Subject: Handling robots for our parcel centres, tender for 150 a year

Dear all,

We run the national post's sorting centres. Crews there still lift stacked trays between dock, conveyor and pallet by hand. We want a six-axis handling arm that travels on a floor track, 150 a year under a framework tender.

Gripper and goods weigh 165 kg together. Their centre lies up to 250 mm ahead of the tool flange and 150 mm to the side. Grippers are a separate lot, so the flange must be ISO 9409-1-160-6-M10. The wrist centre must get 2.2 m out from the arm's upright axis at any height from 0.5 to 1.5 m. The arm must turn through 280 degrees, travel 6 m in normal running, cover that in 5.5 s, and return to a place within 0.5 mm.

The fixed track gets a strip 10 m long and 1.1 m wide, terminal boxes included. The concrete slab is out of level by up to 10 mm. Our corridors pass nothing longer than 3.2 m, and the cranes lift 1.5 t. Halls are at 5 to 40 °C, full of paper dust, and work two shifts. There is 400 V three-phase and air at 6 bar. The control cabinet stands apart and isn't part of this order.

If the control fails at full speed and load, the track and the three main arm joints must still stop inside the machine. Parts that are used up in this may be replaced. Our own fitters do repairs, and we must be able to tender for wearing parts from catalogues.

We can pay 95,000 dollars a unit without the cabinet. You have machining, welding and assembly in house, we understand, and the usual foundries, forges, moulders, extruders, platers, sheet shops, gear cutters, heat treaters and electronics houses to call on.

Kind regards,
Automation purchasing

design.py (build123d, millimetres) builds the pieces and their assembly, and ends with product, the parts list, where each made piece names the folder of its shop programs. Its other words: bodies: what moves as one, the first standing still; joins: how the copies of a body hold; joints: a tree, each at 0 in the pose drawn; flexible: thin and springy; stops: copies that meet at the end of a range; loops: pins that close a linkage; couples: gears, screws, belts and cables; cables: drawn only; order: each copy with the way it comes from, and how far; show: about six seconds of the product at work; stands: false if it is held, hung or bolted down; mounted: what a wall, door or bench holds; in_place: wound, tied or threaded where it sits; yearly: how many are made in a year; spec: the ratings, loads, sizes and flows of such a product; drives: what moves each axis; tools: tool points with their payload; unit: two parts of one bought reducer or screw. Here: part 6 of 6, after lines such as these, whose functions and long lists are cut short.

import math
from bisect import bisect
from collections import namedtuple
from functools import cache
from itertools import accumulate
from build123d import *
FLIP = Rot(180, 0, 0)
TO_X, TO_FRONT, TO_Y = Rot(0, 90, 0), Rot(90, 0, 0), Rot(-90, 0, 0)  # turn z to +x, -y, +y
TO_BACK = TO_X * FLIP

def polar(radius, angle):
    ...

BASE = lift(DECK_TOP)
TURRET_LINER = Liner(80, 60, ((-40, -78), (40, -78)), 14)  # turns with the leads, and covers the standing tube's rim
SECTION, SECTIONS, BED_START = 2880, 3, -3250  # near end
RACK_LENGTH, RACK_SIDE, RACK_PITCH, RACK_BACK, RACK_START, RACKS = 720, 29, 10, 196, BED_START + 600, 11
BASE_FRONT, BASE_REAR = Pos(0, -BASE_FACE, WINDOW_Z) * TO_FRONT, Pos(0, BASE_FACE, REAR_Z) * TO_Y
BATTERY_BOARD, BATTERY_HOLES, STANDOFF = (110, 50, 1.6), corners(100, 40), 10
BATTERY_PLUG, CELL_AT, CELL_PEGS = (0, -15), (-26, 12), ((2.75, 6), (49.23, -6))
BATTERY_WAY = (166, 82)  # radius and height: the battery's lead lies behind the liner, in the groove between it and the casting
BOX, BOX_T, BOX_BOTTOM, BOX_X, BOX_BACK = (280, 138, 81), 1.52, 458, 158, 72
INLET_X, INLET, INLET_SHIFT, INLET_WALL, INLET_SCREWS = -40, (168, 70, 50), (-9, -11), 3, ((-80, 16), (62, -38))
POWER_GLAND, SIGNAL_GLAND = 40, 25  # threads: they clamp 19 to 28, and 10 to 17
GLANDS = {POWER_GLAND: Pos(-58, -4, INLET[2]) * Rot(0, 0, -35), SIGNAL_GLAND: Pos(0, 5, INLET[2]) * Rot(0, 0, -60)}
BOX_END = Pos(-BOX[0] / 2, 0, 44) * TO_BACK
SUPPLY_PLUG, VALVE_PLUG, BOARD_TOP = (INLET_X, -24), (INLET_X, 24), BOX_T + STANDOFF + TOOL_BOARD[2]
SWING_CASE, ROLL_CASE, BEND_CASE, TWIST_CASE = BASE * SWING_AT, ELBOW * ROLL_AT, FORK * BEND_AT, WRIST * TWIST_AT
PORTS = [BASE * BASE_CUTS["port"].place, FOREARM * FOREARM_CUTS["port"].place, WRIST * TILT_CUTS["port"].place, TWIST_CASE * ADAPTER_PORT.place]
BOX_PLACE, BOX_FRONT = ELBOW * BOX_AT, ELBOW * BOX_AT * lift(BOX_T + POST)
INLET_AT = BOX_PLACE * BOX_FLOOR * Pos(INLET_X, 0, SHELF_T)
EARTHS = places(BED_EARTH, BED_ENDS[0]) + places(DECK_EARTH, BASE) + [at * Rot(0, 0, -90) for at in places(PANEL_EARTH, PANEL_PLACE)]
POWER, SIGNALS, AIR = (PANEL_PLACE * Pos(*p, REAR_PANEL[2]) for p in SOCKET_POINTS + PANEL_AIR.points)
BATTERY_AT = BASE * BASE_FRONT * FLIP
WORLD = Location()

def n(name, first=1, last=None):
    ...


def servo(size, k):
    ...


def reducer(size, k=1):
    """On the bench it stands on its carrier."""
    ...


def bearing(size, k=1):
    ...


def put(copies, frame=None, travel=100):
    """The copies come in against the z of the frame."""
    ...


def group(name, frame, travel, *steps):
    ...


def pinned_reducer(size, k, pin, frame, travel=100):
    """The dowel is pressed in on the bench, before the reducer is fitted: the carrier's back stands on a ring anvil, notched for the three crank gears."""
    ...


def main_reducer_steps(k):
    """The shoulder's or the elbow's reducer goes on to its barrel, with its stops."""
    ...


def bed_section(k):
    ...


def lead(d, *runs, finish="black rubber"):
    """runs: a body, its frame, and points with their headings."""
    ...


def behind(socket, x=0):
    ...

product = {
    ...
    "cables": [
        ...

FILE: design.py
        lead(5, behind(SIGNALS, -34), ("carriage", BASE, (-56, 180, 82, -0.1, -1, 0), *((*polar(BATTERY_WAY[0], a), BATTERY_WAY[1], *polar(1, a + 90), 0) for a in range(120, 241, 40)), (-30, -172, 70, 1, -0.6, -0.4)),
             ("carriage", BATTERY_AT, (*BATTERY_PLUG, STANDOFF + 7, 0, 0, -1))),
        lead(6, ("elbow housing", INLET_AT * GLANDS[SIGNAL_GLAND], (0, 0, -2 * INLET_WALL, 0, 0, -1)), ("elbow housing", BOX_PLACE, (INLET_X, -73, 52, 0, 1, 0), (*SUPPLY_PLUG, BOARD_TOP + 6, 0, 0, -1))),

        lead(5, ("elbow housing", BOX_PLACE, (-BOX[0] / 2 - 4, 0, 44, 1, 0, 0), (*VALVE_PLUG, BOARD_TOP + 6, 0, 0, -1))),
    ],
    "order": [
        put(n("Floor pad", 1, 24)), *(step for k in range(SECTIONS) for step in bed_section(k)),
        put(n("Joint dowel", 1, 4), TO_FRONT, 120), put(n("Joint screw", 1, 4), TO_FRONT, 150), put(n("Joint nut", 1, 4), TO_Y, 40),
        put(n("Splice plate", 1, 2), TO_X, 40), put(n("Splice screw", 1, 16), TO_X, 40), put(n("Splice plate", 3, 4), TO_BACK, 40), put(n("Splice screw", 17, 32), TO_BACK, 40),
        *(put(n(part, 1, 24), WORLD, 260) for part in ("Anchor stud", "Foot washer", "Anchor nut")),
        put(["Rail-1", "Rail-3"], TO_BACK), put(["Rail-2", "Rail-4"], TO_BACK), put(n("Rail screw", 1, 216), TO_BACK, 50),
        put(["Rail-5", "Rail-7"], TO_X), put(["Rail-6", "Rail-8"], TO_X), put(n("Rail screw", 217, 432), TO_X, 50),
        put(n("Rack", 1, RACKS)[::2], WORLD, 40), put(n("Rack", 1, RACKS)[1::2], WORLD, 40), put(n("Rack screw", 1, 6 * RACKS), WORLD, 50),
        put("Feed box-1", WORLD), put(n("Feed box screw", 1, 4), WORLD, 140),
        put([*n("Bed pan", 1, 2), "Middle pan-1"], WORLD, 160), put(n("Trough", 1, 2), WORLD, 160),
        *group("middle trough", WORLD, 160, put("Middle trough-1"), put(n("Chain anchor", 1, 2), WORLD, 120), put(n("Anchor screw", 1, 2), TO_BACK), put(n("Anchor screw", 3, 4), TO_X),
               put("Edge guard-1", TO_Y, 30), put("Edge guard-2", TO_FRONT, 30), put(n("Glide bar", 1, 2), WORLD), put(n("Glide sleeve", 1, 6), WORLD), put(n("Glide screw", 1, 6), WORLD), put(n("Glide nut", 1, 6), FLIP)),
        put(n("Trough screw", 1, 24), WORLD, 140),
        put(n("End buffer", 1, 2), TO_Y, 30), put(n("End buffer", 3, 4), TO_FRONT, 30),
        put(n("Guide block", 1, 6), TO_FRONT, 4000),
        put(n("Carriage leg", 1, 3), TO_BACK), put(n("Block screw", 1, 12), TO_BACK), put(n("Carriage leg", 4, 6), TO_X), put(n("Block screw", 13, 24), TO_X),
        put("Deck-1", WORLD), put(n("Deck screw", 1, 24), WORLD, 60), put(n("Leg dowel", 1, 6), WORLD, 70), put(["Base dowel-1", "Diamond pin-1"], WORLD, 30), put(n("Overtravel switch", 1, 2), WORLD),
        *(put(f"Earth {part}-{k + 1}", at, 40) for k, at in enumerate(EARTHS[:3]) for part in ("lug", "screw")),
        put("Drive plate-1", WORLD), put(n("Drive plate washer", 1, 4), WORLD), put(n("Drive plate screw", 1, 4), WORLD),
        *group("track drive", WORLD, 150, put(["Gearbox case-1", "Gearbox output-1", "Gearbox input-1"]), put("Track pinion-1", FLIP), put("Track end disc-1", FLIP), put("Track end screw-1", FLIP),
               put(servo("Middle", 1), TO_Y), put(n("Motor screw", 1, 4), TO_Y, 250)),
        put(n("Gearbox screw", 1, 4), WORLD, 200),
        put("Chain bracket-1", WORLD), put(n("Chain bracket screw", 1, 2), WORLD), put("Energy chain-1", WORLD, 150), put(n("Chain screw", 1, 2), WORLD, 60),
        put(["Deck shield-1", "Junction box-1", "Lubricator-1", "Type plate-1"], WORLD), put(n("Fitting screw", 1, 10), WORLD, 200),

        {"group": "swing gear", "steps": [put("Swing reducer sun-1"), put("Swing wheel-1", WORLD), put(n("Swing wheel screw", 1, 6), WORLD), put(bearing("Large"), WORLD), put(bearing("Large", 2), FLIP)]},
        {"group": "base", "steps": [put("Base-1"), put("Stop pin-1", WORLD, 200), put("Swing buffer-1", WORLD, 120), put("Port plug-1", PORTS[0], 30)]},
        *group("swing joint", WORLD, 200, put("Turret-1"), put("Swing tube seal-1", FLIP, 200), put("@swing gear", FLIP, 200), put("Swing case O-ring-1", FLIP, 200),
               *pinned_reducer("Swing", 1, 1, FLIP, 200), put(n("Turret screw", 1, 16), WORLD, 140), put("Swing tube O-ring-1", FLIP),
               put("Swing tube-1", FLIP, 220), put(["Swing O-ring-1", "Port O-ring-1"], FLIP), put("@base", FLIP), put(n("Carrier screw", 1, 12), FLIP, 200),
               put("Base liner-1", FLIP, 300), put(n("Base liner sleeve", 1, 2), FLIP, 140), put(n("Liner screw", 1, 2), FLIP, 140),
               put("Loop liner-1", FLIP, 140), put(n("Loop liner sleeve", 1, 3), FLIP, 140), put(n("Loop liner screw", 1, 3), FLIP, 140), put("Base clamp-1", FLIP, 140)),
        put(n("Base screw", 1, 8), WORLD, 80),
        *group("felt", WORLD, 120, put("Felt holder-1"), put("Felt pinion-1", FLIP), put("Felt axle-1", FLIP, 120)), put(n("Felt holder screw", 1, 2), WORLD, 40),
        *group("battery", BASE_FRONT, 60, put("Base cover-1"), put(n("Stud standoff", 1, 4), TO_Y), put("Battery board-1", TO_Y), put(n("Board screw", 1, 4), TO_Y)), put(n("Panel screw", 1, 4), TO_FRONT),
        put("Panel gasket-1", TO_Y, 40),
        *group("sockets", BASE_REAR, 40, put("Socket panel-1"), put(["Panel socket-1", "Signal socket-1", "Air coupling-1", "Earth lug-4"], TO_Y), put([*n("Socket screw", 1, 8), "Earth screw-4"], TO_Y, 140),
               put("Socket nut-1", TO_FRONT)), put(n("Socket panel screw", 1, 4), TO_Y),
        put("Turret liner-1", WORLD, TURRET_LINER.length + 10), put(n("Turret liner sleeve", 1, 2), WORLD), put(n("Long liner screw", 1, 2), WORLD), put("Rating plate-1", TO_FRONT), put(n("Rating plate screw", 1, 2), TO_FRONT),
        put([*n("Motor lead clamp", 1, 2), "Grease nipple-1", "Drain plug-3", "Large pilot O-ring-1"], WORLD),
        *group("swing motor", WORLD, 100, put(servo("Large", 1)), put("Swing pinion-1", FLIP), put("End disc-1", FLIP), put("End screw-1", FLIP)), put(n("Large motor screw", 1, 4), WORLD, 400),
        *main_reducer_steps(1), put("Conduit holder-1", WORLD), put("Large pilot O-ring-2", TO_Y),
        *group("shoulder motor", TO_Y, 120, put(servo("Large", 2)), put("Main reducer input-1", TO_FRONT), put("Main input screw-1", TO_FRONT)),
        put(n("Large motor screw", 5, 8), TO_Y, 400), put("Drain plug-1", TO_Y),
        *group("gas spring", TO_FRONT, 100, put(["Gas spring head-1", "Gas spring barrel-1", "Gas spring rod-1"]), put(bearing("Eye"), TO_Y), put(bearing("Eye", 2), TO_FRONT),
               put(n("Eye spacer", 1, 2), TO_FRONT), put(n("Eye spacer", 3, 4), TO_Y),
               put("Spring guard-1", TO_Y), put(n("Guard screw", 1, 4), TO_Y)), put("Pivot pin-1", TO_FRONT, 140),
        put("Lower arm-1", TO_FRONT), put(n("Carrier screw", 13, 27), TO_FRONT, 180), put(["Grease nipple-2", "Conduit holder-2"], TO_FRONT, 140), put("Pivot pin-2", TO_Y, 140),

        {"group": "roll gear", "steps": [put("Roll reducer sun-1"), put("Roll wheel-1", ROLL_CASE), put(n("Roll wheel screw", 1, 6), ROLL_CASE),
                                         put(bearing("Roll"), ROLL_CASE), put(bearing("Roll", 2), ROLL_CASE * FLIP)]},
        *group("elbow joint", TO_Y, 200, put("Elbow housing-1"), *(put(part, ROLL_CASE * FLIP, 220) for part in ("Roll tube seal-1", "@roll gear", "Roll case O-ring-1")),
            *pinned_reducer("Roll", 1, 4, ROLL_CASE * FLIP, 220),
            *(put(part, ROLL_CASE * FLIP, 220) for part in (n("Roll case screw", 1, 16), "Roll tube O-ring-1", "Roll tube-1", "Roll O-ring-1")),
            put("Port O-ring-2", ROLL_CASE * FLIP), put(["Grease nipple-4", "Roll liner-1"], ROLL_CASE, 230), put(n("Roll liner sleeve", 1, 2), ROLL_CASE),
            put(n("Long liner screw", 3, 4), ROLL_CASE), *main_reducer_steps(2)),
        put(n("Carrier screw", 28, 42), TO_FRONT, 180), put(["Grease nipple-3", "Conduit holder-3"], TO_FRONT, 140), put("Large pilot O-ring-3", TO_Y),
        *group("elbow motor", TO_Y, 120, put(servo("Large", 3)), put("Main reducer input-2", TO_FRONT), put("Main input screw-2", TO_FRONT)),
        put(n("Large motor screw", 9, 12), TO_Y, 400), put("Drain plug-2", TO_Y), put("Middle pilot O-ring-1", ROLL_CASE),
        *group("roll motor", ROLL_CASE, 100, put(servo("Middle", 2)), *(put(part, ROLL_CASE * FLIP) for part in ("Roll pinion-1", "Roll end disc-1", "End screw-2"))), put(n("Motor screw", 5, 8), ROLL_CASE, 260),
        put("Hatch gasket-1", TO_FRONT), put("Gear hatch-1", TO_FRONT), put(n("Panel screw", 5, 8), TO_FRONT),

        put("Forearm-1", ROLL_CASE * FLIP), *(put(n(part, 1, 12), ROLL_CASE * FLIP, 530) for part in ("Link washer", "Forearm screw")), put("Port plug-2", PORTS[1], 30), put("Fork dowel-1", ROLL_CASE * FLIP),
        put("Wrist fork-1", ROLL_CASE * FLIP), put(n("Link washer", 13, 18), ROLL_CASE * FLIP, 240), put(n("Fork screw", 1, 6), ROLL_CASE * FLIP, 240), put(n("Hole plug", 1, 6), ROLL_CASE * FLIP),
        *group("tilt housing", FLIP, 260, put("Tilt housing-1"), put("Port plug-3", PORTS[2], 30), put("Twist lead clamp-2", TO_FRONT, 30)),
        *group("bend reducer", TO_FRONT, 100, put(reducer("Bend")), put(["Bend O-ring-1", "Port O-ring-3", "Carrier dowel-5"], TO_Y)), put(n("Tilt screw", 1, 12), TO_Y, 240),
        put(bearing("Large", 3), TO_Y), put("Trunnion-1", TO_Y), put(n("Trunnion screw", 1, 6), TO_Y), put("Bend case O-ring-1", TO_FRONT),
        put(["Wrist liner-1", "Twist lead clamp-1"], TO_Y), put(n("Wrist liner sleeve", 1, 2), TO_Y), put(n("Liner screw", 3, 4), TO_Y), put("Twin clamp-1", TO_FRONT, 280),
        *group("bend input", TO_FRONT, 60, put("Input cover-1"), put(bearing("Input"), TO_FRONT), put("Circlip-1", TO_FRONT), put("Input seal-1", TO_Y), put("Bend reducer shaft-1", TO_Y),
               *(put(part, TO_FRONT) for part in ("Input pulley-1", "Pulley washer-2", "Pulley screw-2"))),
        put(n("Bend case screw", 1, 16), TO_FRONT), put("Grease nipple-5", TO_FRONT),
        *group("bend motor", TO_FRONT, 200, put(servo("Small", 1)), put("Motor plate-1", TO_FRONT), put(n("Bend motor screw", 1, 4), TO_Y, 200),
               *(put(part, TO_FRONT) for part in ("Motor pulley-1", "Pulley washer-1", "Pulley screw-1"))),
        {"put": ["Belt-1"], "in_place": "wound"},  # it is endless, and goes on slack together with the motor's pulley
        put(n("Motor plate washer", 1, 4), TO_FRONT), put(n("Motor plate screw", 1, 4), TO_FRONT),
        *group("twist motor", FLIP, 240, put(servo("Small", 2)), put("Wrist reducer input-1", FLIP), put("Twist input screw-1", FLIP), put("Small pilot O-ring-1", FLIP),
               put("Motor adapter-1", FLIP), put(n("Motor screw", 9, 12), WORLD, 200), put("Port plug-4", PORTS[3], 30)),
        put("Wrist case O-ring-1", FLIP), *pinned_reducer("Wrist", 1, 6, FLIP), put(n("Twist case screw", 1, 12), FLIP), put(["Wrist O-ring-1", "Drain plug-4"], FLIP),
        put("Tool flange-1", FLIP), put(n("Flange screw", 1, 12), FLIP),
        put("Wrist cover-1", TO_FRONT), put(n("Cover screw", 1, 6), TO_FRONT), put("Wrist cover-2", TO_Y), put(n("Cover screw", 7, 12), TO_Y),

        *group("box", TO_FRONT, 100, put("Elbow box-1"), put("Box bracket-1", INLET_AT), put("Harness inlet-1", INLET_AT), put([*n("Box screw", 1, 2), "Shelf screw-1"], INLET_AT * FLIP, 30), put("Conduit gland-1", INLET_AT), put("Signal gland-1", INLET_AT),
               put("Air valve-1", BOX_PLACE * BOX_END), put(n("Valve screw", 1, 2), BOX_PLACE * TO_X, 30), put(n("Standoff", 1, 4) + n("Box post", 1, 4), TO_FRONT),
               put(n("Board screw", 5, 8) + n("Post screw", 1, 4), TO_Y), put("Tool board-1", TO_FRONT), put(n("Board screw", 9, 12), TO_FRONT),
               put("Box pane-1", TO_FRONT), put("Box frame-1", TO_FRONT), put(n("Post screw", 5, 8), TO_FRONT)),
        put(n("Box bracket screw", 1, 2), TO_FRONT),
    ],
    "show": [
        {"move": {"track": 1200, "shoulder": 60, "elbow": -45, "bend": 15}, "seconds": 1.5},
        {"move": {"shoulder": 30, "elbow": -60, "bend": -30, "twist": 90}, "seconds": 1},
        {"move": {"track": -2400, "swing": -80}, "seconds": 3},
        {"move": {"shoulder": 55, "elbow": -90, "roll": 90, "bend": 100, "twist": -120}, "seconds": 1.5},
        {"move": {"track": 0, "swing": 0, "shoulder": 0, "elbow": 0, "roll": 0, "bend": 0, "twist": 0}, "seconds": 2.5},
    ],
    "stands": False,
    "mounted": n("Floor pad", 1, 24) + n("Anchor stud", 1, 24),  # the pads are grouted on the slab, the studs bonded into it
    "spec": {"grams": 2600000, "volts": 400},  # the mass is the arm's 870 kg, and an estimate for carriage and track
}
